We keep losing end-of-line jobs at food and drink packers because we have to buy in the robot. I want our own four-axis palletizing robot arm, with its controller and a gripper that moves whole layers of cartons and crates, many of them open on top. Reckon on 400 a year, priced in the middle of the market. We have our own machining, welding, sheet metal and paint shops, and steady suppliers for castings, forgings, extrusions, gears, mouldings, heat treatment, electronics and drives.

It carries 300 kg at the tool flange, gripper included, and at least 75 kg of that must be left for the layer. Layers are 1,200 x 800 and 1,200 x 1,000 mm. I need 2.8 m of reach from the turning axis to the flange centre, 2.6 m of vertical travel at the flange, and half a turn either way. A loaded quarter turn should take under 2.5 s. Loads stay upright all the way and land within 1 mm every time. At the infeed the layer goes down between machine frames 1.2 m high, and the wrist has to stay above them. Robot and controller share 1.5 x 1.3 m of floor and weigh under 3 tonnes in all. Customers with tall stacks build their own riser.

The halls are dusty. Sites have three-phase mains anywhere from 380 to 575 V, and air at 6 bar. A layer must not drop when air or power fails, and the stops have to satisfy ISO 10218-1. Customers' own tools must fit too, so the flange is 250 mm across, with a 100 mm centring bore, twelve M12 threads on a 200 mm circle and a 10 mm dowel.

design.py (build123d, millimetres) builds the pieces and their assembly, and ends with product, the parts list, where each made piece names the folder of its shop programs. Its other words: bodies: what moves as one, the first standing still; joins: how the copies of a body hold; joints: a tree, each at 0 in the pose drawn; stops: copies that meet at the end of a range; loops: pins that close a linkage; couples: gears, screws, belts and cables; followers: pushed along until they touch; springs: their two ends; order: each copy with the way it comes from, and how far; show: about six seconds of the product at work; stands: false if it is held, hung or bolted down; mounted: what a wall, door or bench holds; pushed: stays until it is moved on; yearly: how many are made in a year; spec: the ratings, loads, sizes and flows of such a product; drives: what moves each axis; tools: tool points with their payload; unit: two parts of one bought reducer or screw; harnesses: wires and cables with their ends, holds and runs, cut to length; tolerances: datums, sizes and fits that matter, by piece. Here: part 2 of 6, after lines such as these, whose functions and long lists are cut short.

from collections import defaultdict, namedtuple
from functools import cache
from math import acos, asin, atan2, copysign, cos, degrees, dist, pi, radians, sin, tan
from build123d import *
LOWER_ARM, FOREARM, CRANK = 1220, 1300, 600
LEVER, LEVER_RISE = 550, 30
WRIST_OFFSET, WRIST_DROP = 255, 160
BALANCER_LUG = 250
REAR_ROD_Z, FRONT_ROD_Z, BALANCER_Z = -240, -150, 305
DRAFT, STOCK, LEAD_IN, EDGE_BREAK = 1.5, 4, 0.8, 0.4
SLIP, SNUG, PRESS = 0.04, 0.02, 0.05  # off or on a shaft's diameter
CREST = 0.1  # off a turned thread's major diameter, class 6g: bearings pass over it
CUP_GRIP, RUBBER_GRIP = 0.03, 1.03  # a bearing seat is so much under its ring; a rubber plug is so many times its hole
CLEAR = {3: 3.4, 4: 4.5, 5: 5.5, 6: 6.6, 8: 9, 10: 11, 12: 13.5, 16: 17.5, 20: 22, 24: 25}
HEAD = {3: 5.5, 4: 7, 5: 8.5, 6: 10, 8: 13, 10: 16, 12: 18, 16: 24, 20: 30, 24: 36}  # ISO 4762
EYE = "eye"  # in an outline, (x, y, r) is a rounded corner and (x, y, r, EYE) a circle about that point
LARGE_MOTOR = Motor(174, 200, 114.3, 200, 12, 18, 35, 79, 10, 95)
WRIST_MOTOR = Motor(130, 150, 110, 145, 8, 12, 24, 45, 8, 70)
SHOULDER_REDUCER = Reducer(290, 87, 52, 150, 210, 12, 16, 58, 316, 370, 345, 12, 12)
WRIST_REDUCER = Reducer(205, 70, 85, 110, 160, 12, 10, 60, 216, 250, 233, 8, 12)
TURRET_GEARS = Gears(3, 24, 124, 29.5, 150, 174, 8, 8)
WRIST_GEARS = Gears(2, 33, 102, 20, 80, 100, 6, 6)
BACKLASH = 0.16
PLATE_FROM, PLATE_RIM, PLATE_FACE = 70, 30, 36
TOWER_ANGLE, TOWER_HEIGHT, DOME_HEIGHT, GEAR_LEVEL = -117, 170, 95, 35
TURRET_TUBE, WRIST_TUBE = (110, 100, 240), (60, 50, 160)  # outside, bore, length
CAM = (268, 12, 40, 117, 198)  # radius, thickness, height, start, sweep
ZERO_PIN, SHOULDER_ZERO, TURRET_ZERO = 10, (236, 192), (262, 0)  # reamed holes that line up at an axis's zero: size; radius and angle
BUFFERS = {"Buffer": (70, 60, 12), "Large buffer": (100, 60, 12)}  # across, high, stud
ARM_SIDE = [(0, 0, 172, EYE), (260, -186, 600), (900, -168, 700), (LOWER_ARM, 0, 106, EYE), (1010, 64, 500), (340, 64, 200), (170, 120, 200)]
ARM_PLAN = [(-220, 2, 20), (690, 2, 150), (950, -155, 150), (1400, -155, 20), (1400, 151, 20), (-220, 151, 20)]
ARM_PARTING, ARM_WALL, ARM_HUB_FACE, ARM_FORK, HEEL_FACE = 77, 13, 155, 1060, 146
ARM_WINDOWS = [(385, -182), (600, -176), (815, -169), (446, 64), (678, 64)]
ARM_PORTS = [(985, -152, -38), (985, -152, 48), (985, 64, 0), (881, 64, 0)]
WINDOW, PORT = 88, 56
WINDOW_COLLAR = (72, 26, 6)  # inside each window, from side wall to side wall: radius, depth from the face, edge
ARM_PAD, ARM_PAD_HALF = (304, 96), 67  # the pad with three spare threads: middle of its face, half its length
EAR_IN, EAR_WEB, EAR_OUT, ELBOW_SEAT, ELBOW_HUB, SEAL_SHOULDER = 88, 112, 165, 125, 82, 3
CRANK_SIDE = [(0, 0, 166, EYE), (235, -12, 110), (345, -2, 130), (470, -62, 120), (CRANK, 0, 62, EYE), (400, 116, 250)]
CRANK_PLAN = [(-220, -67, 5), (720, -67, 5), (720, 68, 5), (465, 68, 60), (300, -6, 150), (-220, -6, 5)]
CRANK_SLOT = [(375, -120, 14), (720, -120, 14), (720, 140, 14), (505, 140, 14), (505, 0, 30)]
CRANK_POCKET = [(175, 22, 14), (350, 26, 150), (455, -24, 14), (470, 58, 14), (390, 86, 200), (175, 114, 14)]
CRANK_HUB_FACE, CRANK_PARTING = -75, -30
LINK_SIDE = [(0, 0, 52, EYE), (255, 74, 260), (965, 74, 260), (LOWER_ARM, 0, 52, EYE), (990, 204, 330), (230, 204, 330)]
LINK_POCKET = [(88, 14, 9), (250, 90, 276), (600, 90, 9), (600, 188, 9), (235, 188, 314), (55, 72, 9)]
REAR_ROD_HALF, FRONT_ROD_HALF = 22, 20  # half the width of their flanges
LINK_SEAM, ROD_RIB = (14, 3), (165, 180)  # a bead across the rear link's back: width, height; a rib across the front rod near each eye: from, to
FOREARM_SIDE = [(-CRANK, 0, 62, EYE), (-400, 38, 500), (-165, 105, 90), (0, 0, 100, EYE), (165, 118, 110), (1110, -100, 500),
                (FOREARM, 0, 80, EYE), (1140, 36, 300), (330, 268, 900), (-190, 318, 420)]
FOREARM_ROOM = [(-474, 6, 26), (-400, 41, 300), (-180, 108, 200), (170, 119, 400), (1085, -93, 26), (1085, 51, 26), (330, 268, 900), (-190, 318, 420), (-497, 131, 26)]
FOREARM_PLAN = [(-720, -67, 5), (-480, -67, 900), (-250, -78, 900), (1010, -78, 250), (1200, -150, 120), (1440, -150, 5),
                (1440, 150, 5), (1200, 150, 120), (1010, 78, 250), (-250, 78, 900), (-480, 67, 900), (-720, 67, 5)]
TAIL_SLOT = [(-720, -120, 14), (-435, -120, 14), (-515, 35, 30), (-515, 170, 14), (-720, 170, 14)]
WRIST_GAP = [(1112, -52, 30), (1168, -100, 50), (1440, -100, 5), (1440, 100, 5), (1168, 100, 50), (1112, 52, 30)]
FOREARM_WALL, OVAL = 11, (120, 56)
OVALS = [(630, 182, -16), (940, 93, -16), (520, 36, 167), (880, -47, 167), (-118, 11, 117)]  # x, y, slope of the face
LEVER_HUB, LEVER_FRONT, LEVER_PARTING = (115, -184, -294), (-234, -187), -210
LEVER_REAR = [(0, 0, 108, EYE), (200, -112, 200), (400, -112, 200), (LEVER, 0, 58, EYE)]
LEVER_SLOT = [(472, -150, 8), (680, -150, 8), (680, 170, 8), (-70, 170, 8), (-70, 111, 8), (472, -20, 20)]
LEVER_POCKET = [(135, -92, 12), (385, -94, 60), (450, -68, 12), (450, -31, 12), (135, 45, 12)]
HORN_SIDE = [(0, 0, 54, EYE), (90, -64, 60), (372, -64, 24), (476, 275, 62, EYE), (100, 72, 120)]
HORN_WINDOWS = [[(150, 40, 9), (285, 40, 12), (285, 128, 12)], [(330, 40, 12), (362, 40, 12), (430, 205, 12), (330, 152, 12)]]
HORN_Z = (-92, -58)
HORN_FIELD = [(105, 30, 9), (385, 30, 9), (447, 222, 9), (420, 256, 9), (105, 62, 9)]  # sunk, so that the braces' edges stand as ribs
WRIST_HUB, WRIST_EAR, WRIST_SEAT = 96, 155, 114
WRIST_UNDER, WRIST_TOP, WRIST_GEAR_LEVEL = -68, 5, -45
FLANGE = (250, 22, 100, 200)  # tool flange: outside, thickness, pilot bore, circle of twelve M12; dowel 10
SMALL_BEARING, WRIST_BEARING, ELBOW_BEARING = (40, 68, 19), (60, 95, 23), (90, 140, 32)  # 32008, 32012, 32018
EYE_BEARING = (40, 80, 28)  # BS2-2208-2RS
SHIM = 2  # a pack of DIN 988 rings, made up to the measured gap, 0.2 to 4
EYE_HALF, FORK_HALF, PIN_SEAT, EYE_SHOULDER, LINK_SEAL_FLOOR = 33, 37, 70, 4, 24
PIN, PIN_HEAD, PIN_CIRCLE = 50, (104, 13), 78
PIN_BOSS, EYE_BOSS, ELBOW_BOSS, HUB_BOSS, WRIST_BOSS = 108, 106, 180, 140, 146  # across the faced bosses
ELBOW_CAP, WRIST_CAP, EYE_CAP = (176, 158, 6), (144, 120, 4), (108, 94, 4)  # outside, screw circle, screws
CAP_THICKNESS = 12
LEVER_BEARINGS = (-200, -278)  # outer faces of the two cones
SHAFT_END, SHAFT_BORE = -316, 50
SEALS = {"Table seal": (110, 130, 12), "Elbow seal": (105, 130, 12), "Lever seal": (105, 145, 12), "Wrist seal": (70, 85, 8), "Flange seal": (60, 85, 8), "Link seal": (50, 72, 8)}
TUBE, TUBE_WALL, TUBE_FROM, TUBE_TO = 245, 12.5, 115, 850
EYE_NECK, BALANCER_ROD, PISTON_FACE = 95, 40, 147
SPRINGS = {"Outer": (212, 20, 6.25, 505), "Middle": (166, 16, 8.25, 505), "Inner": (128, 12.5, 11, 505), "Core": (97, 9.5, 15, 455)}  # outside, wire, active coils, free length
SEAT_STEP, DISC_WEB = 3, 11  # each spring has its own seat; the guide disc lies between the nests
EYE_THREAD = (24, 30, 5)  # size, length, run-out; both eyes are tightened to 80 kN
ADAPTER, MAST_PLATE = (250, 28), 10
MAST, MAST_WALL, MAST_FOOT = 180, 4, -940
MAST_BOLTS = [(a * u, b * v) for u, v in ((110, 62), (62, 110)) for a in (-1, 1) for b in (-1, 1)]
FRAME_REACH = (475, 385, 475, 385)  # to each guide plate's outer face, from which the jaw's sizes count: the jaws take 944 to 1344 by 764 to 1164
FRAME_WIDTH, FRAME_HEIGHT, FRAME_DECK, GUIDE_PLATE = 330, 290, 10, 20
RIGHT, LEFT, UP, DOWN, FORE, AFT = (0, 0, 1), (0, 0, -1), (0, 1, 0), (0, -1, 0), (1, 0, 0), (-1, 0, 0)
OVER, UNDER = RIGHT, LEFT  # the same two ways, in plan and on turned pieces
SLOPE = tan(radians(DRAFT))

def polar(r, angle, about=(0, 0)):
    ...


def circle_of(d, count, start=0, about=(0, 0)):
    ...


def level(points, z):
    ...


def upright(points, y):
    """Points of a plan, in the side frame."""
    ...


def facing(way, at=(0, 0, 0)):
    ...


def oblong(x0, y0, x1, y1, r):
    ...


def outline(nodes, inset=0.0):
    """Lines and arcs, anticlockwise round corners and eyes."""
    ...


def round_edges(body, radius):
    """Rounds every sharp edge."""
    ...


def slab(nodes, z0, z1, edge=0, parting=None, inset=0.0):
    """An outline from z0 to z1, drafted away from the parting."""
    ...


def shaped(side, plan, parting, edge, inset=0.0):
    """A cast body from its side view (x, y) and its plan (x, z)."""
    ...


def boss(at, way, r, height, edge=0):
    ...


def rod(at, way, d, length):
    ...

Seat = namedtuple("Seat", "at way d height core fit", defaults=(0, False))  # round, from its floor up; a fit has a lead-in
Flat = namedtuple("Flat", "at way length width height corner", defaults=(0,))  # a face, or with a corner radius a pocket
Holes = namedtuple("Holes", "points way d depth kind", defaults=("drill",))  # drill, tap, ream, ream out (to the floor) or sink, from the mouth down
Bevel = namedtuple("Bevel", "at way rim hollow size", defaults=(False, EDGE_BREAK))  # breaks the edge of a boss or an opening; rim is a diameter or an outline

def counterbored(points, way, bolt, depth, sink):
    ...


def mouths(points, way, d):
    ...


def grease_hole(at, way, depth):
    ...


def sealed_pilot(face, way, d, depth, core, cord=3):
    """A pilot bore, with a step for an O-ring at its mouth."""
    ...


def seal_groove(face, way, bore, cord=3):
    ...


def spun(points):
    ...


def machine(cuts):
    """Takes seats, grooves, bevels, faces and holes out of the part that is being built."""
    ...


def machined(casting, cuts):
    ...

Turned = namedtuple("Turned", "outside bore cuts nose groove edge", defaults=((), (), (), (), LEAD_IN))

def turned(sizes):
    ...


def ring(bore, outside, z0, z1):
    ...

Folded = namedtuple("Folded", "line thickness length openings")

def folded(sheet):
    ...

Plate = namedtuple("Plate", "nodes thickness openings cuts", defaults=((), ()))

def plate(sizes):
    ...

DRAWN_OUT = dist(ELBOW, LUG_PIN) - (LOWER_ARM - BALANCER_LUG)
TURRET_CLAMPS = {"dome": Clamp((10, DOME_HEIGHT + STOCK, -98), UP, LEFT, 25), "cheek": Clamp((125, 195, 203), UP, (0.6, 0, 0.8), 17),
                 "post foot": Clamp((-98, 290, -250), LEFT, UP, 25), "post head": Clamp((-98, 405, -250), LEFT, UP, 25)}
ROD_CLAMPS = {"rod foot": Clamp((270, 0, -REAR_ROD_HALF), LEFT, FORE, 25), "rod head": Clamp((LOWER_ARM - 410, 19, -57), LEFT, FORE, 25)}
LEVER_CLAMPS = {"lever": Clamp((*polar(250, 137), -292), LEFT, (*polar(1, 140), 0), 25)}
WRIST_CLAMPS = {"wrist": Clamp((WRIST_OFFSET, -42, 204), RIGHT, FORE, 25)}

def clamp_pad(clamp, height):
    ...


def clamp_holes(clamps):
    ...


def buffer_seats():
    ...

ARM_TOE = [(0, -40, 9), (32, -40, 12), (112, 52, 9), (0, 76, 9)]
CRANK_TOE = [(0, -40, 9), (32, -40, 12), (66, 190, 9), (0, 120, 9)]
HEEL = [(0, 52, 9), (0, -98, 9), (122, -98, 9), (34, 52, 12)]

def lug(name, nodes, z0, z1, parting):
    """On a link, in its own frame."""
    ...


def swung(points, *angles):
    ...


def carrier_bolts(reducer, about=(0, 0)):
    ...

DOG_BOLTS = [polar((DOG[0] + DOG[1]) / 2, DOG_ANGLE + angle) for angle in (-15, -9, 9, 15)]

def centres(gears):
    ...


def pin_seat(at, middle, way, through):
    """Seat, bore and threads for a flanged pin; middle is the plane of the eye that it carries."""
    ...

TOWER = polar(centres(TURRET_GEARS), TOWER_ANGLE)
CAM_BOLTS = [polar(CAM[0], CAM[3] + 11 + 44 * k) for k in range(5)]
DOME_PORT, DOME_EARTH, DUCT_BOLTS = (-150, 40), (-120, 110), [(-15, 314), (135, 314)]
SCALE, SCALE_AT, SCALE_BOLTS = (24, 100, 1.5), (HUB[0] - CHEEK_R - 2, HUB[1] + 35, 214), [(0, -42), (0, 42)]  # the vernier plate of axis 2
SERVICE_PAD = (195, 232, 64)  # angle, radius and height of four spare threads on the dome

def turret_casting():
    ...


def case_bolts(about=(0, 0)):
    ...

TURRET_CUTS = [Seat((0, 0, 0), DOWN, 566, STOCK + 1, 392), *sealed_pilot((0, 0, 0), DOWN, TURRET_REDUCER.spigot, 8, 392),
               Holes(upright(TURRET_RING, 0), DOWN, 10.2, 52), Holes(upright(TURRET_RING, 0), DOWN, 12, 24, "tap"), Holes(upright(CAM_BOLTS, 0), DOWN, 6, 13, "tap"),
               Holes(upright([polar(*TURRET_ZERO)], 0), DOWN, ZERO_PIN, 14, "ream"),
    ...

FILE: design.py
TURRET_JIG = [*(Holes([at], way, BUFFERS[name][2], 21, "tap") for name, at, way in buffer_seats()), Holes(upright([DOME_PORT], DOME_HEIGHT - STOCK), UP, 8, 20, "tap"),
              Holes([(SCALE_AT[0], SCALE_AT[1] + y, SCALE_AT[2]) for _, y in SCALE_BOLTS], AFT, 6, 12, "tap"),
              Holes(upright(swung([(SERVICE_PAD[1], y) for y in (-48, -16, 16, 48)], SERVICE_PAD[0]), SERVICE_PAD[2]), *upright([polar(1, SERVICE_PAD[0])], 0), 10, 14, "tap"),
              Holes([(TOWER[0] + x, 60, 94 - TOWER[1]) for x in (-30, 40)], RIGHT, 10, 12, "tap"),
              Holes(upright([DOME_EARTH], DOME_HEIGHT - STOCK), UP, 6, 10, "tap"), Holes(upright(DOG_BOLTS, 0), DOWN, 16, 34, "tap"),
              Holes(upright(DUCT_BOLTS, 28), UP, 6, 14, "tap"), *clamp_holes(TURRET_CLAMPS)]


def make_turret():
    return machined(turret_casting(), TURRET_CUTS + TURRET_JIG)


SCALE_PLATE = Plate(oblong(-SCALE[0] / 2, -SCALE[1] / 2, SCALE[0] / 2, SCALE[1] / 2, 3), SCALE[2], [(*p, CLEAR[6]) for p in SCALE_BOLTS])
SCALE_TICKS = [(1 - SCALE[0] / 2, 6 * k, 8 if k % 5 else 16) for k in range(-5, 6)]  # start, place, length
TICK = (0.15, 0.3)  # width, depth


def make_vernier_plate():
    with BuildPart() as piece:
        add(plate(SCALE_PLATE))
        with BuildSketch(Plane.XY.offset(SCALE[2])):
            for x, y, length in SCALE_TICKS:
                with Locations((x + length / 2, y)):
                    Rectangle(length, TICK[0])
        extrude(amount=-TICK[1], mode=Mode.SUBTRACT)
    return piece.part


# ================================================================ links
@cache
def lower_arm_casting():
    with BuildPart() as body:
        add(shaped(ARM_SIDE, ARM_PLAN, ARM_PARTING, 18))
        add(boss((0, 0, 140), RIGHT, 146, ARM_HUB_FACE + STOCK - 140))
        add([boss((LOWER_ARM, 0, 135 * way[2]), way, ELBOW_BOSS / 2, EAR_OUT + STOCK - 135) for way in (RIGHT, LEFT)])
        add([lug("J2 forward", ARM_TOE, 6, 148, ARM_PARTING), lug("J2 back", HEEL, 44, HEEL_FACE, ARM_PARTING)])
        add(slab(oblong(ARM_PAD[0] - 14, 50, ARM_PAD[0] + 14, ARM_PAD[1], 9), ARM_PARTING - ARM_PAD_HALF, ARM_PARTING + ARM_PAD_HALF, 6, ARM_PARTING))
    with BuildPart() as room:
        add(shaped(ARM_SIDE, ARM_PLAN, ARM_PARTING, 8, ARM_WALL))
        split(bisect_by=Plane.YZ.offset(ARM_FORK - 16), keep=Keep.BOTTOM)
        add(boss((0, 0, 145), LEFT, 128, 30, 6), mode=Mode.SUBTRACT)
        add([boss((x, y, ARM_PARTING), DOWN if y > 0 else UP, *WINDOW_COLLAR) for x, y in ARM_WINDOWS], mode=Mode.SUBTRACT)
        add([rod((0, 0, 60), RIGHT, 140, 150), rod((0, 0, 60), LEFT, 190, 110)])
        add([rod((x, -50, ARM_PARTING), UP if y > 0 else DOWN, WINDOW, 200) for x, y in ARM_WINDOWS])
    with BuildPart() as fork:
        add(slab(oblong(ARM_FORK, -210, 1390, 170, 24), -EAR_WEB, EAR_WEB, 14, ARM_PARTING))
        add([boss((LOWER_ARM, 0, -120 * way[2]), way, 92, 120 - EAR_IN, 5) for way in (RIGHT, LEFT)], mode=Mode.SUBTRACT)
        add(rod((LOWER_ARM, 0, -210), RIGHT, 120, 420))
    return body.part, [room.part, fork.part]


CARRIER_SEAL = 250


def hub_cuts(face, way):
    """Where a shoulder reducer's carrier is screwed on. Its screw holes open into the grease room, so their blind threads lie between two O-rings."""
    return [Seat((0, 0, face), way, 300, STOCK + 1, 140), *sealed_pilot((0, 0, face), way, SHOULDER_REDUCER.pilot, 8, 140), seal_groove((0, 0, face), way, CARRIER_SEAL),
            Holes(level(carrier_bolts(SHOULDER_REDUCER), face), way, 16, 28, "tap")]


def ear_cuts(x, way, face, seat, inner, bearing, seal, cap):
    """A fork's ear: cap face, bearing seat, seal bore with its shoulder, and the cap's threads."""
    s, floor = way[2], inner + SEAL_SHOULDER
    return [Seat((x, 0, s * face), way, cap[0] + 12, STOCK + 1, seal - 10), Seat((x, 0, s * seat), way, bearing[1] - CUP_GRIP, face - seat, seal - 10, True),
            Seat((x, 0, s * floor), way, seal, seat - floor, seal - 10, True), Seat((x, 0, s * (inner - 1)), way, seal - 5, SEAL_SHOULDER + 1, seal - 10),
            Holes(level(circle_of(*cap[1:], 0, (x, 0)), s * face), way, 6, 13, "tap")]


LOWER_ARM_CUTS = [*hub_cuts(ARM_HUB_FACE, RIGHT), Holes([(*polar(SHOULDER_ZERO[0], SHOULDER_ZERO[1] - 90), HEEL_FACE)], RIGHT, ZERO_PIN, 20, "ream"),
                  *(cut for way in (RIGHT, LEFT) for cut in ear_cuts(LOWER_ARM, way, EAR_OUT, ELBOW_SEAT, EAR_IN, ELBOW_BEARING, 130, ELBOW_CAP)),
                  *(Seat((x, y - copysign(26, y), z), UP if y > 0 else DOWN, PORT, 40) for x, y, z in ARM_PORTS),
                  *(Bevel((LOWER_ARM, 0, EAR_OUT * way[2]), way, ELBOW_BOSS) for way in (RIGHT, LEFT))]
EAR_PORTS = [(LOWER_ARM + 106.2 - SLOPE * abs(z - ARM_PARTING), 0, z) for z in (119, -119)]
LOWER_ARM_JIG = [*(cut for at in EAR_PORTS for cut in grease_hole(at, FORE, 43)), Holes([(*ARM_PAD, z) for z in (40, ARM_PARTING, 114)], UP, 8, 14, "tap")]


def make_lower_arm():
    return machined(lower_arm_casting(), LOWER_ARM_CUTS + LOWER_ARM_JIG)


@cache
def crank_casting():
    with BuildPart() as body:
        add(shaped(CRANK_SIDE, CRANK_PLAN, CRANK_PARTING, 10))
        add([boss((0, 0, -60), LEFT, 146, STOCK - 60 - CRANK_HUB_FACE), boss((CRANK, 0, -56), LEFT, PIN_BOSS / 2, PIN_SEAT + STOCK - 56)])
        add([lug(name, nodes, -65, -8, CRANK_PARTING) for name, nodes in (("J3 down", CRANK_TOE), ("J3 up", HEEL))])
        add(slab(CRANK_POCKET, CRANK_PARTING + 1, 90, 8, 90), mode=Mode.SUBTRACT)
        add(boss((0, 0, 0), LEFT, 146, -1 - CRANK_PARTING, 8), mode=Mode.SUBTRACT)
    return body.part, [slab(CRANK_SLOT, -FORK_HALF, FORK_HALF, 6, CRANK_PARTING), rod((0, 0, -115), RIGHT, 140, 130)]


CRANK_CUTS = [*hub_cuts(CRANK_HUB_FACE, LEFT), *pin_seat((CRANK, 0), 0, LEFT, 138), Holes([(*polar(SHOULDER_ZERO[0], SHOULDER_ZERO[1] - 180), CRANK_PLAN[0][1])], LEFT, ZERO_PIN, 20, "ream"),
              Bevel((CRANK, 0, -PIN_SEAT), LEFT, PIN_BOSS)]


def make_crank():
    return machined(crank_casting(), CRANK_CUTS)


def link_casting(side, length, half, web, pockets):
    """An I-section between two bearing eyes."""
    with BuildPart() as body:
        add(slab(side, -half, half, 5))
        add([boss((x, 0, 0), way, EYE_BOSS / 2, EYE_HALF + STOCK) for x in (0, length) for way in (RIGHT, LEFT)])
        add([slab(pocket, *sorted((s * web, s * 45)), 5, s * 45) for pocket in pockets for s in (1, -1)], mode=Mode.SUBTRACT)
    return body.part, [rod((x, 0, -70), RIGHT, 52, 140) for x in (0, length)]


def eye_cuts(length):
    cuts = []
    for way in (RIGHT, LEFT):
        for x in (0, length):
            cuts += [Seat((x, 0, EYE_HALF * way[2]), way, 112, STOCK + 1, 52), Seat((x, 0, LINK_SEAL_FLOOR * way[2]), way, SEALS["Link seal"][1], EYE_HALF - LINK_SEAL_FLOOR, 52, True),
                     Seat((x, 0, EYE_SHOULDER * way[2]), way, SMALL_BEARING[1] - CUP_GRIP, LINK_SEAL_FLOOR - EYE_SHOULDER, 52, True), Bevel((x, 0, EYE_HALF * way[2]), way, EYE_BOSS)]
    return cuts + [Seat((x, 0, EYE_SHOULDER + 1), LEFT, 61, 2 * EYE_SHOULDER + 2, 52) for x in (0, length)]


EYE_PORTS = {"Rear link": ((0, 150), (LOWER_ARM, 30)), "Rear rod": ((0, 75), (LOWER_ARM, 90)), "Front rod": ((0, 90), (FOREARM, 90))}  # eye, angle


def eye_ports(link):
    return [((*polar(54, angle, (x, 0)), 0), (*(round(v, 9) for v in polar(1, angle)), 0)) for x, angle in EYE_PORTS[link]]


def eye_grease_holes(link):
    return [cut for port in eye_ports(link) for cut in grease_hole(*port, 26)]


@cache
def rear_link_casting():
    body, cores = link_casting(LINK_SIDE, LOWER_ARM, 31, 13, [LINK_POCKET, [(LOWER_ARM - x, y, r) for x, y, r in LINK_POCKET[::-1]]])
    (width, height), back = LINK_SEAM, LINK_SIDE[-1][1]
    return body + slab(oblong((LOWER_ARM - width) / 2, back - 10, (LOWER_ARM + width) / 2, back + height, 4), -25, 25), cores


def make_rear_link():
    return machined(rear_link_casting(), eye_cuts(LOWER_ARM) + eye_grease_holes("Rear link"))


def rod_side(length, half):
    return [(0, 0, 46, EYE), (110, -half, 200), (length - 110, -half, 200), (length, 0, 46, EYE), (length - 110, half, 200), (110, half, 200)]


@cache
def rear_rod_casting():
    body, cores = link_casting(rod_side(LOWER_ARM, 29), LOWER_ARM, REAR_ROD_HALF, 9, [oblong(a, -16, b, 16, 10) for a, b in ((90, 250), (290, 790), (830, 1130))])
    return body + clamp_pad(ROD_CLAMPS["rod head"], 57), cores


def make_rear_rod():
    return machined(rear_rod_casting(), eye_cuts(LOWER_ARM) + clamp_holes(ROD_CLAMPS) + eye_grease_holes("Rear rod"))


@cache
def front_rod_casting():
    a, b = ROD_RIB
    return link_casting(rod_side(FOREARM, 23), FOREARM, FRONT_ROD_HALF, 8, [oblong(x0, -12, x1, 12, 9) for x0, x1 in ((100, a), (b, FOREARM - b), (FOREARM - a, FOREARM - 100))])


def make_front_rod():
    return machined(front_rod_casting(), eye_cuts(FOREARM) + eye_grease_holes("Front rod"))


def oval_place(x, y, slope):
    return Pos(x, y) * Rot(0, 0, slope) * facing(UP).location


def oval(z0, z1, inset=0):
    r, end = OVAL[1] / 2, (OVAL[0] - OVAL[1]) / 2
    return Solid.extrude(Face(outline([(-end, 0, r, EYE), (end, 0, r, EYE)], inset)), (0, 0, z1 - z0)).moved(Pos(0, 0, z0))


CABLE_EXIT = (1085, -35, 0)  # the cables come in through the elbow shaft, and leave at the fork's root


@cache
def forearm_casting():
    with BuildPart() as body:
        add(shaped(FOREARM_SIDE, FOREARM_PLAN, 0, 16))
        for way in (RIGHT, LEFT):
            add([boss((0, 0, 60 * way[2]), way, HUB_BOSS / 2, ELBOW_HUB + STOCK - 60), boss((FOREARM, 0, 130 * way[2]), way, WRIST_BOSS / 2, WRIST_EAR + STOCK - 130)])
        add(boss((-CRANK, 0, -50), LEFT, PIN_BOSS / 2, PIN_SEAT + STOCK - 50))
    with BuildPart() as room:
        add(slab(FOREARM_ROOM, -62, 62, 8, inset=FOREARM_WALL))
        add(slab([(-72, -5, 12), (42, 0, 12), (150, 165, 14), (-150, 150, 14)], -50, 50, 8))
        add(rod((0, 0, -125), RIGHT, 80, 250))
        add([oval(-40, 60).moved(oval_place(*spot)) for spot in OVALS])
        add(rod((1050, *CABLE_EXIT[1:]), FORE, 50, 80))
        add(shaped(oblong(1000, -160, 1500, 140, 10), WRIST_GAP, 0, 0))
        add(rod((FOREARM, 0, -195), RIGHT, 75, 390))
    return body.part, [room.part, slab(TAIL_SLOT, -FORK_HALF, FORK_HALF, 6)]


FOREARM_CUTS = [Seat((0, 0, ELBOW_HUB), RIGHT, 148, STOCK + 1, 80), Seat((0, 0, -ELBOW_HUB), LEFT, 148, STOCK + 1, 80),
                Seat((0, 0, ELBOW_HUB + 1), LEFT, ELBOW_BEARING[0], 2 * ELBOW_HUB + 1, 80, True), *pin_seat((-CRANK, 0), 0, LEFT, 138),
                *(cut for way in (RIGHT, LEFT) for cut in ear_cuts(FOREARM, way, WRIST_EAR, WRIST_SEAT, 100, WRIST_BEARING, 85, WRIST_CAP)), Bevel((-CRANK, 0, -PIN_SEAT), LEFT, PIN_BOSS),
                *(Bevel((x, 0, face * way[2]), way, d) for way in (RIGHT, LEFT) for x, face, d in ((0, ELBOW_HUB, HUB_BOSS), (FOREARM, WRIST_EAR, WRIST_BOSS)))]
FOREARM_JIG = [Holes([(0, -100, 0)], DOWN, 13, 25), Holes([(0, -100, 0)], DOWN, 12, 60, "tap")]  # set screw that clocks the elbow shaft


def make_forearm():
    return machined(forearm_casting(), FOREARM_CUTS + FOREARM_JIG)


@cache
def elbow_lever_casting():
    r, right, left = LEVER_HUB
    front, rear = Rot(0, 0, LEVER_RISE), Rot(0, 0, 180 - LEVER_RISE)
    hub = [boss((0, 0, LEVER_PARTING), RIGHT, r, right + STOCK - LEVER_PARTING), boss((0, 0, LEVER_PARTING), LEFT, r - 3, LEVER_PARTING - left + STOCK)]
    with BuildPart() as body:
        add(slab([(0, 0, 100, EYE), (LEVER, 0, 72, EYE)], *LEVER_FRONT, 8, LEVER_PARTING).moved(front))
        add(slab([(132, -74, 14), (465, -57, 14), (465, 57, 14), (132, 74, 14)], -250, -212, 6, -250).moved(front), mode=Mode.SUBTRACT)
        add(slab(LEVER_REAR, -292, -186, 10, LEVER_PARTING).moved(rear))
        add([boss((LEVER, 0, -280), LEFT, PIN_BOSS / 2, 30 + STOCK).moved(rear), boss((LEVER, 0, -200), RIGHT, 54, 28, 8).moved(rear)])
        add(hub)
    slot = slab(LEVER_SLOT, REAR_ROD_Z - FORK_HALF, REAR_ROD_Z + FORK_HALF, 0, LEVER_PARTING).moved(rear)  # the rod clears the hub until the buffer has stopped the arm
    web = slab(oblong(-130, -130, 12, -12, 2), -280, right + STOCK, parting=-280)  # solid behind the slot and round the grease hole
    return body.part, [slot, slab(LEVER_POCKET, -272, -140, 6, -186).moved(rear), round_edges(ring(172, 204, -270, -140), 5) - web, rod((0, 0, left - 40), RIGHT, 120, 190)]


LEVER_COVER_BOLTS = [(x, y) for x in (-30, 30) for y in (-92, 92)]
LEVER_PORT = (0, -113.6, sum(LEVER_BEARINGS) / 2)
LEVER_CUTS = [*(cut for face, z, way in zip(LEVER_HUB[1:], LEVER_BEARINGS, (RIGHT, LEFT))
                for cut in (Seat((0, 0, face), way, 238, STOCK + 1, 120), Seat((0, 0, z + 2 * way[2]), way, SEALS["Lever seal"][1], abs(face - z) - 2, 120, True),
                            Seat((0, 0, z - ELBOW_BEARING[2] * way[2]), way, ELBOW_BEARING[1] - CUP_GRIP, ELBOW_BEARING[2] + 2, 120, True))),
              Seat((0, 0, -231), LEFT, 128, 16, 120), *pin_seat(polar(LEVER, 180 - LEVER_RISE), REAR_ROD_Z, LEFT, 138.5), *pin_seat(polar(LEVER, LEVER_RISE), FRONT_ROD_Z, LEFT, 36),
              Holes([tuple(Vector(*p, LEVER_HUB[2]).rotate(Axis.Z, -LEVER_RISE)) for p in LEVER_COVER_BOLTS], LEFT, 6, 14, "tap"),
              Bevel((0, 0, LEVER_HUB[1]), RIGHT, 2 * LEVER_HUB[0]), Bevel((0, 0, LEVER_HUB[2]), LEFT, 2 * (LEVER_HUB[0] - 3)),
              Bevel((*polar(LEVER, 180 - LEVER_RISE), REAR_ROD_Z - PIN_SEAT), LEFT, PIN_BOSS), Bevel((*polar(LEVER, LEVER_RISE), LEVER_FRONT[0]), LEFT, PIN_HEAD[0] + 4, True)]
LEVER_JIG = grease_hole(LEVER_PORT, DOWN, 51)


def make_elbow_lever():
    return machined(elbow_lever_casting(), LEVER_CUTS + clamp_holes(LEVER_CLAMPS) + LEVER_JIG)


WRIST_TOWER = (WRIST_OFFSET, -centres(WRIST_GEARS))
WRIST_CASE_HOLES = circle_of(WRIST_REDUCER.ring, 12)
WRIST_RING = [p for p in WRIST_CASE_HOLES if dist(p, (0, WRIST_TOWER[1])) > 60]  # the hole under the pinion stays empty
WRIST_PORT, CASE_PORT = (WRIST_OFFSET - 80, 0), (165, 12)  # grease leaves at the top, and goes in low in the reducer's case: angle, height
OUTLET_AT, OUTLET = (WRIST_OFFSET + 83, 0), (50, 40, 44)  # where the gripper's cable and hose plug in


def unit_bolts(size):
    """Screws in the two ears of a bought box."""
    return [(x, y) for x in ((-size[0] / 2 + 15, size[0] / 2 - 15) if size[0] > 150 else (0,)) for y in (-size[1] / 2 - 12, size[1] / 2 + 12)]


@cache
def wrist_body_casting():
    plan, (tx, ty), eye = facing(UP).location, WRIST_TOWER, polar(LEVER, LEVER_RISE)
    under = WRIST_UNDER - STOCK
    with BuildPart() as body:
        add(slab(HORN_SIDE, *HORN_Z, 7))
        add([slab(window, -110, -40, parting=-110) for window in HORN_WINDOWS], mode=Mode.SUBTRACT)
        add(slab(HORN_FIELD, -110, HORN_Z[0] + 8, 4, -110), mode=Mode.SUBTRACT)
        add(boss((*eye, -85), LEFT, 54, 28, 5))
        add(slab([(0, 0, 54, EYE), (90, -64, 60), (200, -64, 12), (200, -6, 12), (110, -4, 80)], 68, 92, 6))
        add(slab(oblong(20, -62, 190, -44, 6), -75, 75))
        add([boss((0, 0, 0), way, 60, WRIST_HUB + STOCK) for way in (RIGHT, LEFT)])
        add([boss((WRIST_OFFSET, under, 0), UP, 130, -4 - under, 8), boss((WRIST_OFFSET, -10, 0), UP, 36, 10 + WRIST_TOP + STOCK)])
        add([boss((tx, under, -ty), UP, 56, 62), clamp_pad(WRIST_CLAMPS["wrist"], 20)])
        add(slab(oblong(tx - 69, ty - 69, tx + 69, ty + 69, 16), -18, WRIST_TOP + STOCK).moved(plan))
        add([shaped(oblong(x - 6, -30, x + 6, 28, 4), oblong(100, -120, 400, -80, 4), -90, 0) for x in (215, 255, 295)])  # ribs
    with BuildPart() as gear_room:
        add([rod((WRIST_OFFSET, -110, 0), UP, 204, 90), rod((WRIST_OFFSET, -30, 0), UP, 52, 70)])
        add(rod((tx, -60, -ty), UP, 88, 100))
    return body.part, [gear_room.part, rod((0, 0, -130), RIGHT, 52, 260), rod((*eye, -140), RIGHT, 40, 110)]


WRIST_CUTS = [Seat((WRIST_OFFSET, WRIST_UNDER, 30), DOWN, 332, STOCK + 1, 140), Seat((WRIST_OFFSET, -21, 0), DOWN, 212, 47, 204),
              *sealed_pilot((WRIST_OFFSET, WRIST_UNDER, 0), DOWN, WRIST_REDUCER.spigot, 7, 212, 2),
              Holes(upright([(WRIST_OFFSET + x, y) for x, y in WRIST_RING], WRIST_UNDER), DOWN, 8, 19, "tap"),
              Seat((WRIST_OFFSET, WRIST_TOP, 0), UP, 76, STOCK + 1, 52), Flat(*upright([WRIST_TOWER], WRIST_TOP), UP, 146, 146, STOCK + 1, 10),
              Seat((WRIST_OFFSET, -22, 0), UP, WRIST_TUBE[0], 22 + WRIST_TOP, 52, True),
              *sealed_pilot(*upright([WRIST_TOWER], WRIST_TOP), UP, WRIST_MOTOR.spigot, 7, 88, 2),
              Holes(upright(circle_of(WRIST_MOTOR.circle, 4, 45, WRIST_TOWER), WRIST_TOP), UP, 8, 15, "tap"),
              Seat((0, 0, WRIST_HUB), RIGHT, 128, STOCK + 1, 52), *pin_seat(polar(LEVER, LEVER_RISE), FRONT_ROD_Z, RIGHT, 36),
              Seat((0, 0, -WRIST_HUB), LEFT, 128, STOCK + 1, 52), Seat((0, 0, WRIST_HUB + 1), LEFT, WRIST_BEARING[0], 2 * WRIST_HUB + 1, 52, True)]
WRIST_JIG = [Holes(upright([WRIST_PORT], -4), UP, 8, 19, "tap"), Holes(upright([(OUTLET_AT[0] + x, y) for x, y in unit_bolts(OUTLET)], -4), UP, 6, 19, "tap"),
             Holes([(WRIST_OFFSET + 131, -25, 0)], FORE, ZERO_PIN, 12, "ream out"), *clamp_holes(WRIST_CLAMPS)]  # a two-pin gauge sets the flange's hole plumb under this one


def make_wrist_body():
    return machined(wrist_body_casting(), WRIST_CUTS + WRIST_JIG)


# ================================================================ drives: made pieces
PLATE_PARTING, PLATE_BOSS = 1, 284


@cache
def motor_plate_casting():
    rim = SHOULDER_REDUCER.flange / 2
    with BuildPart() as body:
        add([boss((0, 0, PLATE_PARTING), OVER, rim - 1, PLATE_RIM - PLATE_PARTING, 3), boss((0, 0, PLATE_PARTING), UNDER, rim - 7, PLATE_PARTING + STOCK)])
        add(boss((0, 0, 20), OVER, PLATE_BOSS / 2, PLATE_FACE + STOCK - 20))
    return body.part, [spun([(0, -30), (153, -30), (153, 11), (52, 11), (52, 70), (0, 70)])]


PLATE_PORTS = [(0, -122), (0, 122)]


def motor_plate_cuts():
    return [Seat((0, 0, 0), UNDER, 358, STOCK + 1, 300), *sealed_pilot((0, 0, 0), UNDER, SHOULDER_REDUCER.spigot, 15, 104),
            Seat((0, 0, PLATE_FACE), OVER, 290, STOCK + 1, 104), *sealed_pilot((0, 0, PLATE_FACE), OVER, LARGE_MOTOR.spigot, PLATE_FACE - 14, 104, 2),
            Holes(level(case_bolts(), PLATE_RIM), OVER, CLEAR[12], PLATE_RIM + 1), Holes(level(case_bolts(), PLATE_RIM), OVER, HEAD[12] + 1, 18, "sink"),
            Holes(level(circle_of(LARGE_MOTOR.circle, 4, 45), PLATE_FACE), OVER, 12, 25, "tap"), Holes(level(PLATE_PORTS, PLATE_FACE), OVER, 8, 25, "tap"),
            Bevel((0, 0, PLATE_FACE), OVER, PLATE_BOSS), *mouths(level(case_bolts(), PLATE_RIM), OVER, HEAD[12] + 1)]


def make_motor_plate():
    return machined(motor_plate_casting(), motor_plate_cuts())


def teeth(module, count):
    """Involute teeth of 20 degrees, the first on +X."""
    pitch = module * count / 2
    base, root, tip = pitch * cos(radians(20)), pitch - 1.25 * module, pitch + module
    roll = lambda r: tan(acos(min(base / r, 1))) - acos(min(base / r, 1))
    half = lambda r: degrees((pi * module / 2 - BACKLASH) / (2 * pitch) + roll(pitch) - roll(r))
    radii = [max(base, root) + (tip - max(base, root)) * f for f in (0, 0.15, 0.4, 0.7, 1)]
    edges = []
    for k in range(count):
        at, step = 360 * k / count, 360 / count
        rise, fall = [polar(r, at - half(r)) for r in radii], [polar(r, at + half(r)) for r in radii[::-1]]
        flanks = [Edge.make_spline(rise), Edge.make_three_point_arc(rise[-1], polar(tip, at), fall[0]), Edge.make_spline(fall)]
        if base > root:
            flanks = [Edge.make_line(polar(root, at - half(root)), rise[0]), *flanks, Edge.make_line(fall[-1], polar(root, at + half(root)))]
        edges += [*flanks, Edge.make_three_point_arc(polar(root, at + half(root)), polar(root, at + step / 2), polar(root, at + step - half(root)))]
    return Face(Wire(edges))


def gear_holes(gears):
    return counterbored(level(circle_of(gears.circle, gears.count), gears.width), OVER, gears.bolt, gears.width, gears.bolt + 1)


def centre_gear(gears):
    with BuildPart() as piece:
        extrude(teeth(gears.module, gears.wheel), gears.width)
        machine([Seat((0, 0, 0), OVER, gears.bore, gears.width), *gear_holes(gears)])
    return piece.part


def make_turret_gear():
    return centre_gear(TURRET_GEARS)


def make_wrist_gear():
    return centre_gear(WRIST_GEARS)

SHAFT_SHOULDER, KEY_HEIGHT, KEYWAY = 6, 3, 3.3  # motor shafts; keys to DIN 6885
Pinion = namedtuple("Pinion", "gears motor hub length width")
TURRET_PINION = Pinion(TURRET_GEARS, LARGE_MOTOR, 56, TOWER_HEIGHT - SHAFT_SHOULDER - GEAR_LEVEL + 2, TURRET_GEARS.width + 4)
WRIST_PINION = Pinion(WRIST_GEARS, WRIST_MOTOR, 42, WRIST_TOP - SHAFT_SHOULDER - WRIST_GEAR_LEVEL + 1, WRIST_GEARS.width + 2)


def keyed_bore(motor, z0, z1):
    key = Solid.make_box(motor.shaft / 2 + KEYWAY, motor.key, z1 - z0, Plane((0, -motor.key / 2, z0)))
    return [rod((0, 0, z0), OVER, motor.shaft, z1 - z0), key]


def pinion(sizes):
    with BuildPart() as piece:
        extrude(teeth(sizes.gears.module, sizes.gears.pinion), sizes.width)
        Cylinder(sizes.hub / 2, sizes.length, align=(Align.CENTER, Align.CENTER, Align.MIN))
        add(keyed_bore(sizes.motor, 0, sizes.length), mode=Mode.SUBTRACT)
    return piece.part


def make_turret_pinion():
    return pinion(TURRET_PINION)


def make_wrist_pinion():
    return pinion(WRIST_PINION)


def cable_tube(sizes):
    """Hangs by its collar, pressed in over the top 22. Its lower end is the seal's track, hard and ground, with a 15 degree nose (DIN 3760)."""
    d, bore, length = sizes
    return Turned((6 - length, d - SLIP, -22, round(1.0008 * d, 2), 0, d + 6, 6), (6 - length, bore, 6), nose=(2.5, 10))


def make_turret_tube():
    return turned(cable_tube(TURRET_TUBE))


def make_wrist_tube():
    return turned(cable_tube(WRIST_TUBE))


FLANGE_DOWEL = polar(FLANGE[3] / 2, 15)
TOOL_FLANGE = Turned((0, FLANGE[0], FLANGE[1]), (0, FLANGE[2], FLANGE[1] - 7, WRIST_REDUCER.pilot, FLANGE[1]),
                     [*counterbored(level(carrier_bolts(WRIST_REDUCER), 0), UNDER, 10, FLANGE[1], 11),
                      Holes(level(circle_of(FLANGE[3], 12), 0), UNDER, 12, FLANGE[1] + 4, "tap"), Holes([(*FLANGE_DOWEL, 0)], UNDER, 10, 12, "ream"),
                      Holes([(FLANGE[0] / 2, 0, FLANGE[1] / 2)], FORE, ZERO_PIN, 12, "ream out")])


def make_tool_flange():
    return turned(TOOL_FLANGE)


CAM_HOLES = [Holes(level(CAM_BOLTS, 0), OVER, CLEAR[6], CAM[2] + 1)]


def make_zone_cam():
    r, thickness, height, start, sweep = CAM
    with BuildPart() as piece:
        with BuildSketch(Plane.XZ.rotated((0, 0, start))):
            with Locations((r, -height / 2)):
                Rectangle(thickness, height)
        revolve(axis=Axis.Z, revolution_arc=sweep)
        machine(CAM_HOLES)
    return piece.part


# ================================================================ pivots
CONE_FACE = EYE_SHOULDER + SMALL_BEARING[2]
PIVOT_PIN = Turned((-PIN_SEAT - PIN_HEAD[1], PIN_HEAD[0], -PIN_SEAT, PIN - SLIP, -CONE_FACE, SMALL_BEARING[0] - SNUG, 50), (),
                   [*counterbored(level(circle_of(PIN_CIRCLE, 4, 45), -PIN_SEAT - PIN_HEAD[1]), UNDER, 8, PIN_HEAD[1], 8), Holes([(0, 0, 50)], OVER, 10, 20, "tap")])
SLEEVE_BORE = (CONE_FACE, SMALL_BEARING[0] + SLIP, 51, CLEAR[10], 58, 24, 69)
PIN_SLEEVE = Turned((CONE_FACE, PIN - SLIP, 69), SLEEVE_BORE)
ROD_CAP = Turned((CONE_FACE, PIN - SLIP, 36, 92, 50, 60, 69), SLEEVE_BORE)
ELBOW_JOURNAL, WRIST_JOURNAL = 105, 70  # where the seals run
ELBOW_CONE, WRIST_CONE = ELBOW_SEAT + ELBOW_BEARING[2], WRIST_SEAT + WRIST_BEARING[2]
EYE_SEAT, EYE_END = BALANCER_Z - EYE_BEARING[2] / 2, BALANCER_Z + EYE_BEARING[2] / 2 - 1
SHAFT_WINDOW = Flat((0, 8, 0), UP, 40, 96, 40, 18)
SET_SCREW = (12, 35, 8.5, 6)  # ISO 4028: thread, length, and its dog point
SHAFT_DIMPLE = Holes([(0, -ELBOW_BEARING[0] / 2, 0)], DOWN, SET_SCREW[2] + 0.1, SET_SCREW[3] + 1)
ELBOW_THREAD, WRIST_THREAD = 26, 17  # lengths, for KM lock nuts
ELBOW_SHAFT = Turned((SHAFT_END, ELBOW_BEARING[0] - CREST, SHAFT_END + ELBOW_THREAD, ELBOW_BEARING[0] - SNUG, ELBOW_CONE, ELBOW_JOURNAL, 215, 76, 268, 50, EYE_SEAT, EYE_BEARING[0] - SNUG, EYE_END), (),
                     [Holes([(0, 0, SHAFT_END)], UNDER, SHAFT_BORE, 48 - SHAFT_END), Holes([(0, 0, EYE_END)], OVER, 10, 23, "tap"), SHAFT_WINDOW, SHAFT_DIMPLE])
WRIST_END = WRIST_CONE + 15
SPANNER_HOLES = Holes(level(circle_of(48, 2), -WRIST_CONE - 12), UNDER, 10, 10)  # a face spanner holds the shaft against its lock nut
WRIST_SHAFT = Turned((-WRIST_CONE - 12, 74, -WRIST_CONE, WRIST_BEARING[0] - SNUG, WRIST_END - WRIST_THREAD, WRIST_BEARING[0] - CREST, WRIST_END), (), [SPANNER_HOLES])
LUG_STUD = Turned((201, PIN + PRESS, 270, 66, 280, 50, EYE_SEAT, EYE_BEARING[0] - SNUG, EYE_END), (),
                  [Holes([(0, 0, EYE_END)], OVER, 10, 23, "tap"), Holes([(0, 0, 201)], UNDER, 10, 23, "tap")])


def spacer(bore, outside, length, *nose):
    return Turned((0, outside, length), (0, bore + 0.1, length), nose=nose, edge=0.3)


# What abuts a cone's small face stays inside its cage (da max). On the spacers that nose runs out in a ramp, over which the seals go
ELBOW_ABUTMENT, WRIST_ABUTMENT, LINK_ABUTMENT = 100, 66, 46
ELBOW_RAMP = ((ELBOW_JOURNAL - ELBOW_ABUTMENT) / 2, 5)
ELBOW_SPACER = spacer(ELBOW_BEARING[0], ELBOW_JOURNAL, ELBOW_SEAT - ELBOW_HUB - SHIM, *ELBOW_RAMP, 5)
NUT_SPACER = spacer(ELBOW_BEARING[0], ELBOW_JOURNAL, 18, *ELBOW_RAMP)
LINK_SHIM = spacer(SMALL_BEARING[0], LINK_ABUTMENT, 2 * EYE_SHOULDER)  # between two cones; ground to the length that gives their preload
LEVER_SHIM = spacer(ELBOW_BEARING[0], ELBOW_ABUTMENT, LEVER_BEARINGS[0] - LEVER_BEARINGS[1] - 2 * ELBOW_BEARING[2])
WRIST_SPACER = spacer(WRIST_BEARING[0], WRIST_JOURNAL, WRIST_SEAT - WRIST_HUB - SHIM, (WRIST_JOURNAL - WRIST_ABUTMENT) / 2, 3.5, 3)


def cap(sizes, spigot, reach, bore, *cuts):
    d, circle, count = sizes
    return Turned((-reach, spigot - 0.1, 0, d, CAP_THICKNESS), bore, [*counterbored(level(circle_of(circle, count), CAP_THICKNESS), OVER, 6, CAP_THICKNESS, 6.5), *cuts])


ELBOW_SEAL_CAP = cap(ELBOW_CAP, ELBOW_BEARING[1], 5, (-5, 130, 8, ELBOW_JOURNAL + 2, CAP_THICKNESS))
WRIST_END_CAP = cap(WRIST_CAP, WRIST_BEARING[1], 4, (-4, 85, 3, 0, CAP_THICKNESS), Holes([(0, 0, CAP_THICKNESS)], OVER, 8, 12, "tap"))
EYE_WIDTH = 48
EYE_END_CAP = cap(EYE_CAP, EYE_BEARING[1], (EYE_WIDTH - EYE_BEARING[2]) / 2 - 0.2, (0.2 - (EYE_WIDTH - EYE_BEARING[2]) / 2, 70, 7, 0, CAP_THICKNESS))


def make_pivot_pin():
    return turned(PIVOT_PIN)


def make_pin_sleeve():
    return turned(PIN_SLEEVE)


def make_rod_cap():
    return turned(ROD_CAP)


def make_elbow_shaft():
    return turned(ELBOW_SHAFT)


def make_wrist_shaft():
    return turned(WRIST_SHAFT)


def make_balancer_pin():
    return turned(LUG_STUD)


def make_elbow_spacer():
    return turned(ELBOW_SPACER)


def make_nut_spacer():
    return turned(NUT_SPACER)


def make_wrist_spacer():
    return turned(WRIST_SPACER)


def make_link_shim():
    return turned(LINK_SHIM)


def make_lever_shim():
    return turned(LEVER_SHIM)


def make_elbow_cap():
    return turned(ELBOW_SEAL_CAP)


def make_wrist_cap():
    return turned(WRIST_END_CAP)


def make_eye_cap():
    return turned(EYE_END_CAP)


# ================================================================ balancer
TUBE_BORE, TUBE_LENGTH = TUBE - 2 * TUBE_WALL, TUBE_TO - TUBE_FROM
TUBE_BOLTS = circle_of(TUBE - TUBE_WALL, 12, 15)
LID, LID_SPIGOT, COVER_SPIGOT = TUBE_FROM - EYE_NECK, 6, 14
LID_SIDE, ROD_BUSH, WEAR_RING = (TUBE_BORE - 0.2, 0, TUBE + 3, LID), (46, 25), (1.5, 10.2)  # the piston's guide strip: thickness, width of its groove
LID_HOLES = counterbored(level(TUBE_BOLTS, LID), OVER, 6, LID, 7)
HEAD_PORTS = [(-80, 0), (80, 0)]  # for grease, and for the two jack screws that set the balancer's length as it is fitted


def spigots(z):
    """Steps that centre the springs by their bores, the outer one's seat at z."""
    return [v for k, (outside, wire, *_) in enumerate(SPRINGS.values(), 1) for v in (outside - 2 * wire - 2, z + k * SEAT_STEP)]


def recesses(z):
    """The seats at their other ends, and the bore for the rod's bush."""
    return (z, *(v for k, (outside, *_) in enumerate(SPRINGS.values()) if k for v in (outside + 2, z + k * SEAT_STEP)), ROD_BUSH[0])


RECESS = (len(SPRINGS) - 1) * SEAT_STEP
BALANCER_HEAD = Turned((-LID_SPIGOT, *LID_SIDE), (-LID_SPIGOT, CLEAR[24], LID), [*LID_HOLES, Holes(level(HEAD_PORTS, LID), OVER, 8, LID + LID_SPIGOT + 3, "tap")])
BALANCER_COVER = Turned((-COVER_SPIGOT, *LID_SIDE), (*recesses(-COVER_SPIGOT), LID), [*LID_HOLES, Holes([(31, 0, LID)], OVER, 6, 28)])  # the small hole is the vent
TUBE_HOLES = [Holes(level(TUBE_BOLTS, 0), UNDER, 6, 15, "tap"), Holes(level(TUBE_BOLTS, TUBE_LENGTH), OVER, 6, 15, "tap")]
BALANCER_TUBE = Turned((0, TUBE, TUBE_LENGTH), (0, TUBE_BORE, TUBE_LENGTH), TUBE_HOLES)
PISTON_WEB = (23, 38)
PISTON = Turned((-20, TUBE_BORE - 1, 0, *spigots(0), 56, 46), (-20, 42, PISTON_WEB[0], CLEAR[20], PISTON_WEB[1], BALANCER_ROD + 0.1, 46),
                [Holes(level(circle_of(66, 4), -20), UNDER, 6, 33)], groove=(-15, TUBE_BORE - 2 * WEAR_RING[0], WEAR_RING[1] - 15))  # air and grease pass the four holes
GUIDE_DISC = Turned((0, TUBE_BORE - 4, DISC_WEB, *spigots(DISC_WEB), 60, RECESS + 2 * ROD_BUSH[1]), (*recesses(0), RECESS + 2 * ROD_BUSH[1]))
ROD_FROM = PISTON_FACE + PISTON_WEB[1]
ROD_LENGTH = LOWER_ARM - BALANCER_LUG - EYE_NECK - ROD_FROM
PULL_ROD = Turned((0, BALANCER_ROD, ROD_LENGTH, EYE_THREAD[0], ROD_LENGTH + EYE_THREAD[1]), (),
                  [Holes([(0, 0, 0)], UNDER, 20, 39, "tap"), *(Flat((0, 18 * way[1], 85), way, 44, 44, 3, 10) for way in (UP, DOWN))])  # spanner flats
PACK = (TUBE_TO - COVER_SPIGOT - PISTON_FACE - DRAWN_OUT - DISC_WEB) / 2  # fitted length of the springs
EYE_SIDE = [(0, 0, 56, EYE), (EYE_NECK, -32, 6), (EYE_NECK, 32, 6)]
EYE_CUTS = [Seat((0, 0, -EYE_WIDTH / 2), OVER, 72, EYE_WIDTH), Seat((0, 0, -EYE_BEARING[2] / 2), OVER, EYE_BEARING[1] - CUP_GRIP, (EYE_WIDTH + EYE_BEARING[2]) / 2, 72, True),
            Holes(level(circle_of(*EYE_CAP[1:], 45), EYE_WIDTH / 2), OVER, 6, 13, "tap"), Holes([(EYE_NECK, 0, 0)], FORE, EYE_THREAD[0], EYE_THREAD[1] + 5, "tap"),
            Holes([(EYE_NECK, 0, 0)], FORE, CLEAR[EYE_THREAD[0]], EYE_THREAD[2])]


def round_tube(d, wall, length):
    with BuildPart() as piece:
        with BuildSketch():
            Circle(d / 2)
            Circle(d / 2 - wall, mode=Mode.SUBTRACT)
        extrude(amount=length)
    return piece.part


def make_balancer_tube():
    return turned(BALANCER_TUBE)


def make_balancer_head():
    return turned(BALANCER_HEAD)


def make_balancer_cover():
    return turned(BALANCER_COVER)


def make_balancer_rod():
    return turned(PULL_ROD)


def make_balancer_piston():
    return turned(PISTON)


def make_guide_disc():
    return turned(GUIDE_DISC)


def spring(kind):
    outside, wire, *_ = SPRINGS[kind]
    return round_tube(outside, wire, PACK)


def make_outer_spring():
    return spring("Outer")


def make_middle_spring():
    return spring("Middle")


def make_inner_spring():
    return spring("Inner")


def make_core_spring():
    return spring("Core")


def make_balancer_eye():
    with BuildPart() as piece:
        extrude(Face(outline(EYE_SIDE)), EYE_WIDTH / 2, both=True)
        machine(EYE_CUTS)
    return piece.part


# ================================================================ cable covers
LEVER_COVER = Folded([(-104, 1), (-76, 1), (-76, 70), (-46, 100), (46, 100), (76, 70), (76, 1), (104, 1)], 2, 170,
                     [(leg, along, 70 + x, CLEAR[6]) for leg, along in ((0, 12), (6, 16)) for x in (-30, 30)])
POST_COVER = Folded([(-42, -44), (-42, 1), (42, 1), (42, -44)], 2, 250, [(1, 42, 110, CLEAR[6]), (1, 42, 225, CLEAR[6])])
DECK_COVER = Folded([(-12, 1), (16, 1), (16, 120), (90, 120)], 2, 210, [(0, 12, 30, CLEAR[6]), (0, 12, 180, CLEAR[6])])
COVER_END = Plate([(-75, 4, 2), (75, 4, 2), (75, 69.6, 2), (45.6, 99, 2), (-45.6, 99, 2), (-75, 69.6, 2)], 2)


def make_lever_cover():
    return folded(LEVER_COVER)


def make_lever_cover_end():
    return plate(COVER_END)


def make_post_cover():
    return folded(POST_COVER)


def make_deck_cover():
    return folded(DECK_COVER)


# ================================================================ gripper
def four_ways(points):
    """Points at each of the four guide plates."""
    return [p for k, reach in enumerate(FRAME_REACH) for p in swung([(reach + x, y) for x, y in points], 90 * k)]


PILOT = (FLANGE[2] - 2 * SLIP, 6)
MAST_RIM = oblong(-ADAPTER[0] / 2, -ADAPTER[0] / 2, ADAPTER[0] / 2, ADAPTER[0] / 2, 15)
ADAPTER_CUTS = [Seat((0, 0, 6), UNDER, 70, ADAPTER[1] + 6), *counterbored(level(circle_of(FLANGE[3], 12), -ADAPTER[1]), UNDER, 12, ADAPTER[1], 13),
                Holes(level(MAST_BOLTS, -ADAPTER[1]), UNDER, 10, 18, "tap"), Holes([(*FLANGE_DOWEL, 0)], OVER, 10, 14, "ream"),
                Bevel((0, 0, -ADAPTER[1]), UNDER, MAST_RIM), Bevel((0, 0, 0), OVER, MAST_RIM)]
MAST_HEAD = Plate(MAST_RIM, MAST_PLATE, [(0, 0, 120), *((*p, CLEAR[10]) for p in MAST_BOLTS)])
MAST_SOLE = Plate(MAST_RIM, MAST_PLATE, [(0, 0, 120)], [Holes(level(MAST_BOLTS, MAST_PLATE), OVER, 10, 14, "tap")])
MAST_LENGTH = -MAST_FOOT - ADAPTER[1] - 2 * MAST_PLATE
MAST_WINDOW = -860
MAST_HOLES = [Holes([(MAST / 2, 0, MAST_WINDOW - MAST_FOOT - MAST_PLATE)], FORE, 25, 10)]
FRAME_TOP = MAST_FOOT + FRAME_HEIGHT
DECK_SIDE = [(*swung([(x, y)], 90 * k)[0], r) for k, reach in enumerate(FRAME_REACH)
             for x, y, r in ((reach, -FRAME_WIDTH / 2, 5), (reach, FRAME_WIDTH / 2, 5), (FRAME_WIDTH / 2, FRAME_WIDTH / 2, 120))]
FRAME_SCREWS = (-135, 0, 135)
DECK_BOLTS = four_ways([(-GUIDE_PLATE / 2, y) for y in FRAME_SCREWS])
VALVE_AT, VALVE_SIZE = (310, 98), (220, 80, 85)
VALVE_PORTS = [(x, y, VALVE_SIZE[2] + 8) for x in (60, 0, -30, 30) for y in (18, -18)]
VALVE_FEEDS = [(-85, y, VALVE_SIZE[2] + 8) for y in (18, -18)]
VALVE_INPUTS = [(92, y, VALVE_SIZE[2] + 8) for y in (-9, 9, 27, -27)]
TANK_BOLTS = [(x, y) for x in (-85, 85) for y in (-58, 58)]  # from below, on both sides of a guide bush
TANK_AT, TANK = Pos(98, -255) * Rot(0, 0, 90), (160, 300)  # 5 l, of which a full stroke of all jaws takes 2.2
TANK_PORTS = [(x, 0, TANK[0] + 18) for x in (40, -40)]
# The regulator sets the grip to suit the goods, from 3.5 bar (980 N a jaw; a full layer slips at 2.5) to 6 (1680 N).
# Its switch opens 0.3 under the setting, and then the robot lifts nothing
REGULATOR_AT, REGULATOR_FOOT, REGULATOR_LEVEL = (270, -105), (60, 50, 6), 122
REGULATOR_PORTS = [(0, y, REGULATOR_LEVEL) for y in (-36, 36)]  # in, out
GAUGE_PORT, PRESSURE_SOCKET = (-22, 0, REGULATOR_LEVEL), (0, -20, 24)
PHOTOCELL_AT, HOSE_HOLE, CENTRING_BOLTS = (176, 166), (-140, 100), circle_of(96, 4, 45)
LANES, HOSE_CLIP = [(k, lane) for k in (1, 2, 3, 4) for lane in (-1, 0, 1) if lane or k < 3], (6, 7, 12)  # two hoses to each jaw, and a sensor's lead to two; peg, its depth behind the edge, reach


def upper_edge(k, lane, depth):
    """Where a line to jaw k passes the upper deck, so far behind the window's edge."""
    return swung([(335 + 30 * lane, -30 - depth) if k == 1 else ((172 if k == 3 else 170) - depth, -18 * lane)], 90 * k - 90)[0]


def lower_edge(k, lane, depth):
    return four_ways([polar(35 + depth, 270 + 28 * lane, HOSE_HOLE)])[k - 1]


def clip_holes(edge):
    return Holes(level([edge(*line, HOSE_CLIP[1]) for line in LANES], FRAME_DECK), OVER, HOSE_CLIP[0], FRAME_DECK + 1)


ON_DECK = {"Valve terminal": (Pos(*VALVE_AT), VALVE_SIZE), "Filter regulator": (Pos(*REGULATOR_AT), REGULATOR_FOOT)}
LOWER_DECK = Plate(DECK_SIDE, FRAME_DECK, [(*PHOTOCELL_AT, 36), *((*p, 70) for p in four_ways([HOSE_HOLE, (HOSE_HOLE[0], -HOSE_HOLE[1])])), *((*p, 90) for p in four_ways([(HOSE_HOLE[0], 0)]))],
                   [Holes(level(MAST_BOLTS, FRAME_DECK), OVER, CLEAR[10], 11), Holes(level(DECK_BOLTS, FRAME_DECK), OVER, CLEAR[8], 11), Holes(level(CENTRING_BOLTS, FRAME_DECK), OVER, 6, 13, "tap"), clip_holes(lower_edge)])
UPPER_DECK = Plate(DECK_SIDE, FRAME_DECK, [(0, 0, 262, 262), (296, 0, 280, 60), (375, -90, 120, 80), (-304, 0, 264, 260), (0, 258, 260, 176), (-50, -258, 160, 176)],
                   [Holes(level(DECK_BOLTS, FRAME_DECK), OVER, CLEAR[8], 11), Holes([(*PHOTOCELL_AT, FRAME_DECK)], OVER, 18, 13, "tap"), clip_holes(upper_edge),
                    Holes([tuple((TANK_AT * Pos(*p, FRAME_DECK)).position) for p in TANK_BOLTS], OVER, CLEAR[6], 11),
                    Holes([tuple((at * Pos(*p, FRAME_DECK)).position) for at, size in ON_DECK.values() for p in unit_bolts(size)], OVER, 6, 13, "tap")])
CYLINDER_BOLTS = circle_of(56.5 * 2 ** 0.5, 4, 45)  # ISO 15552, bore 63
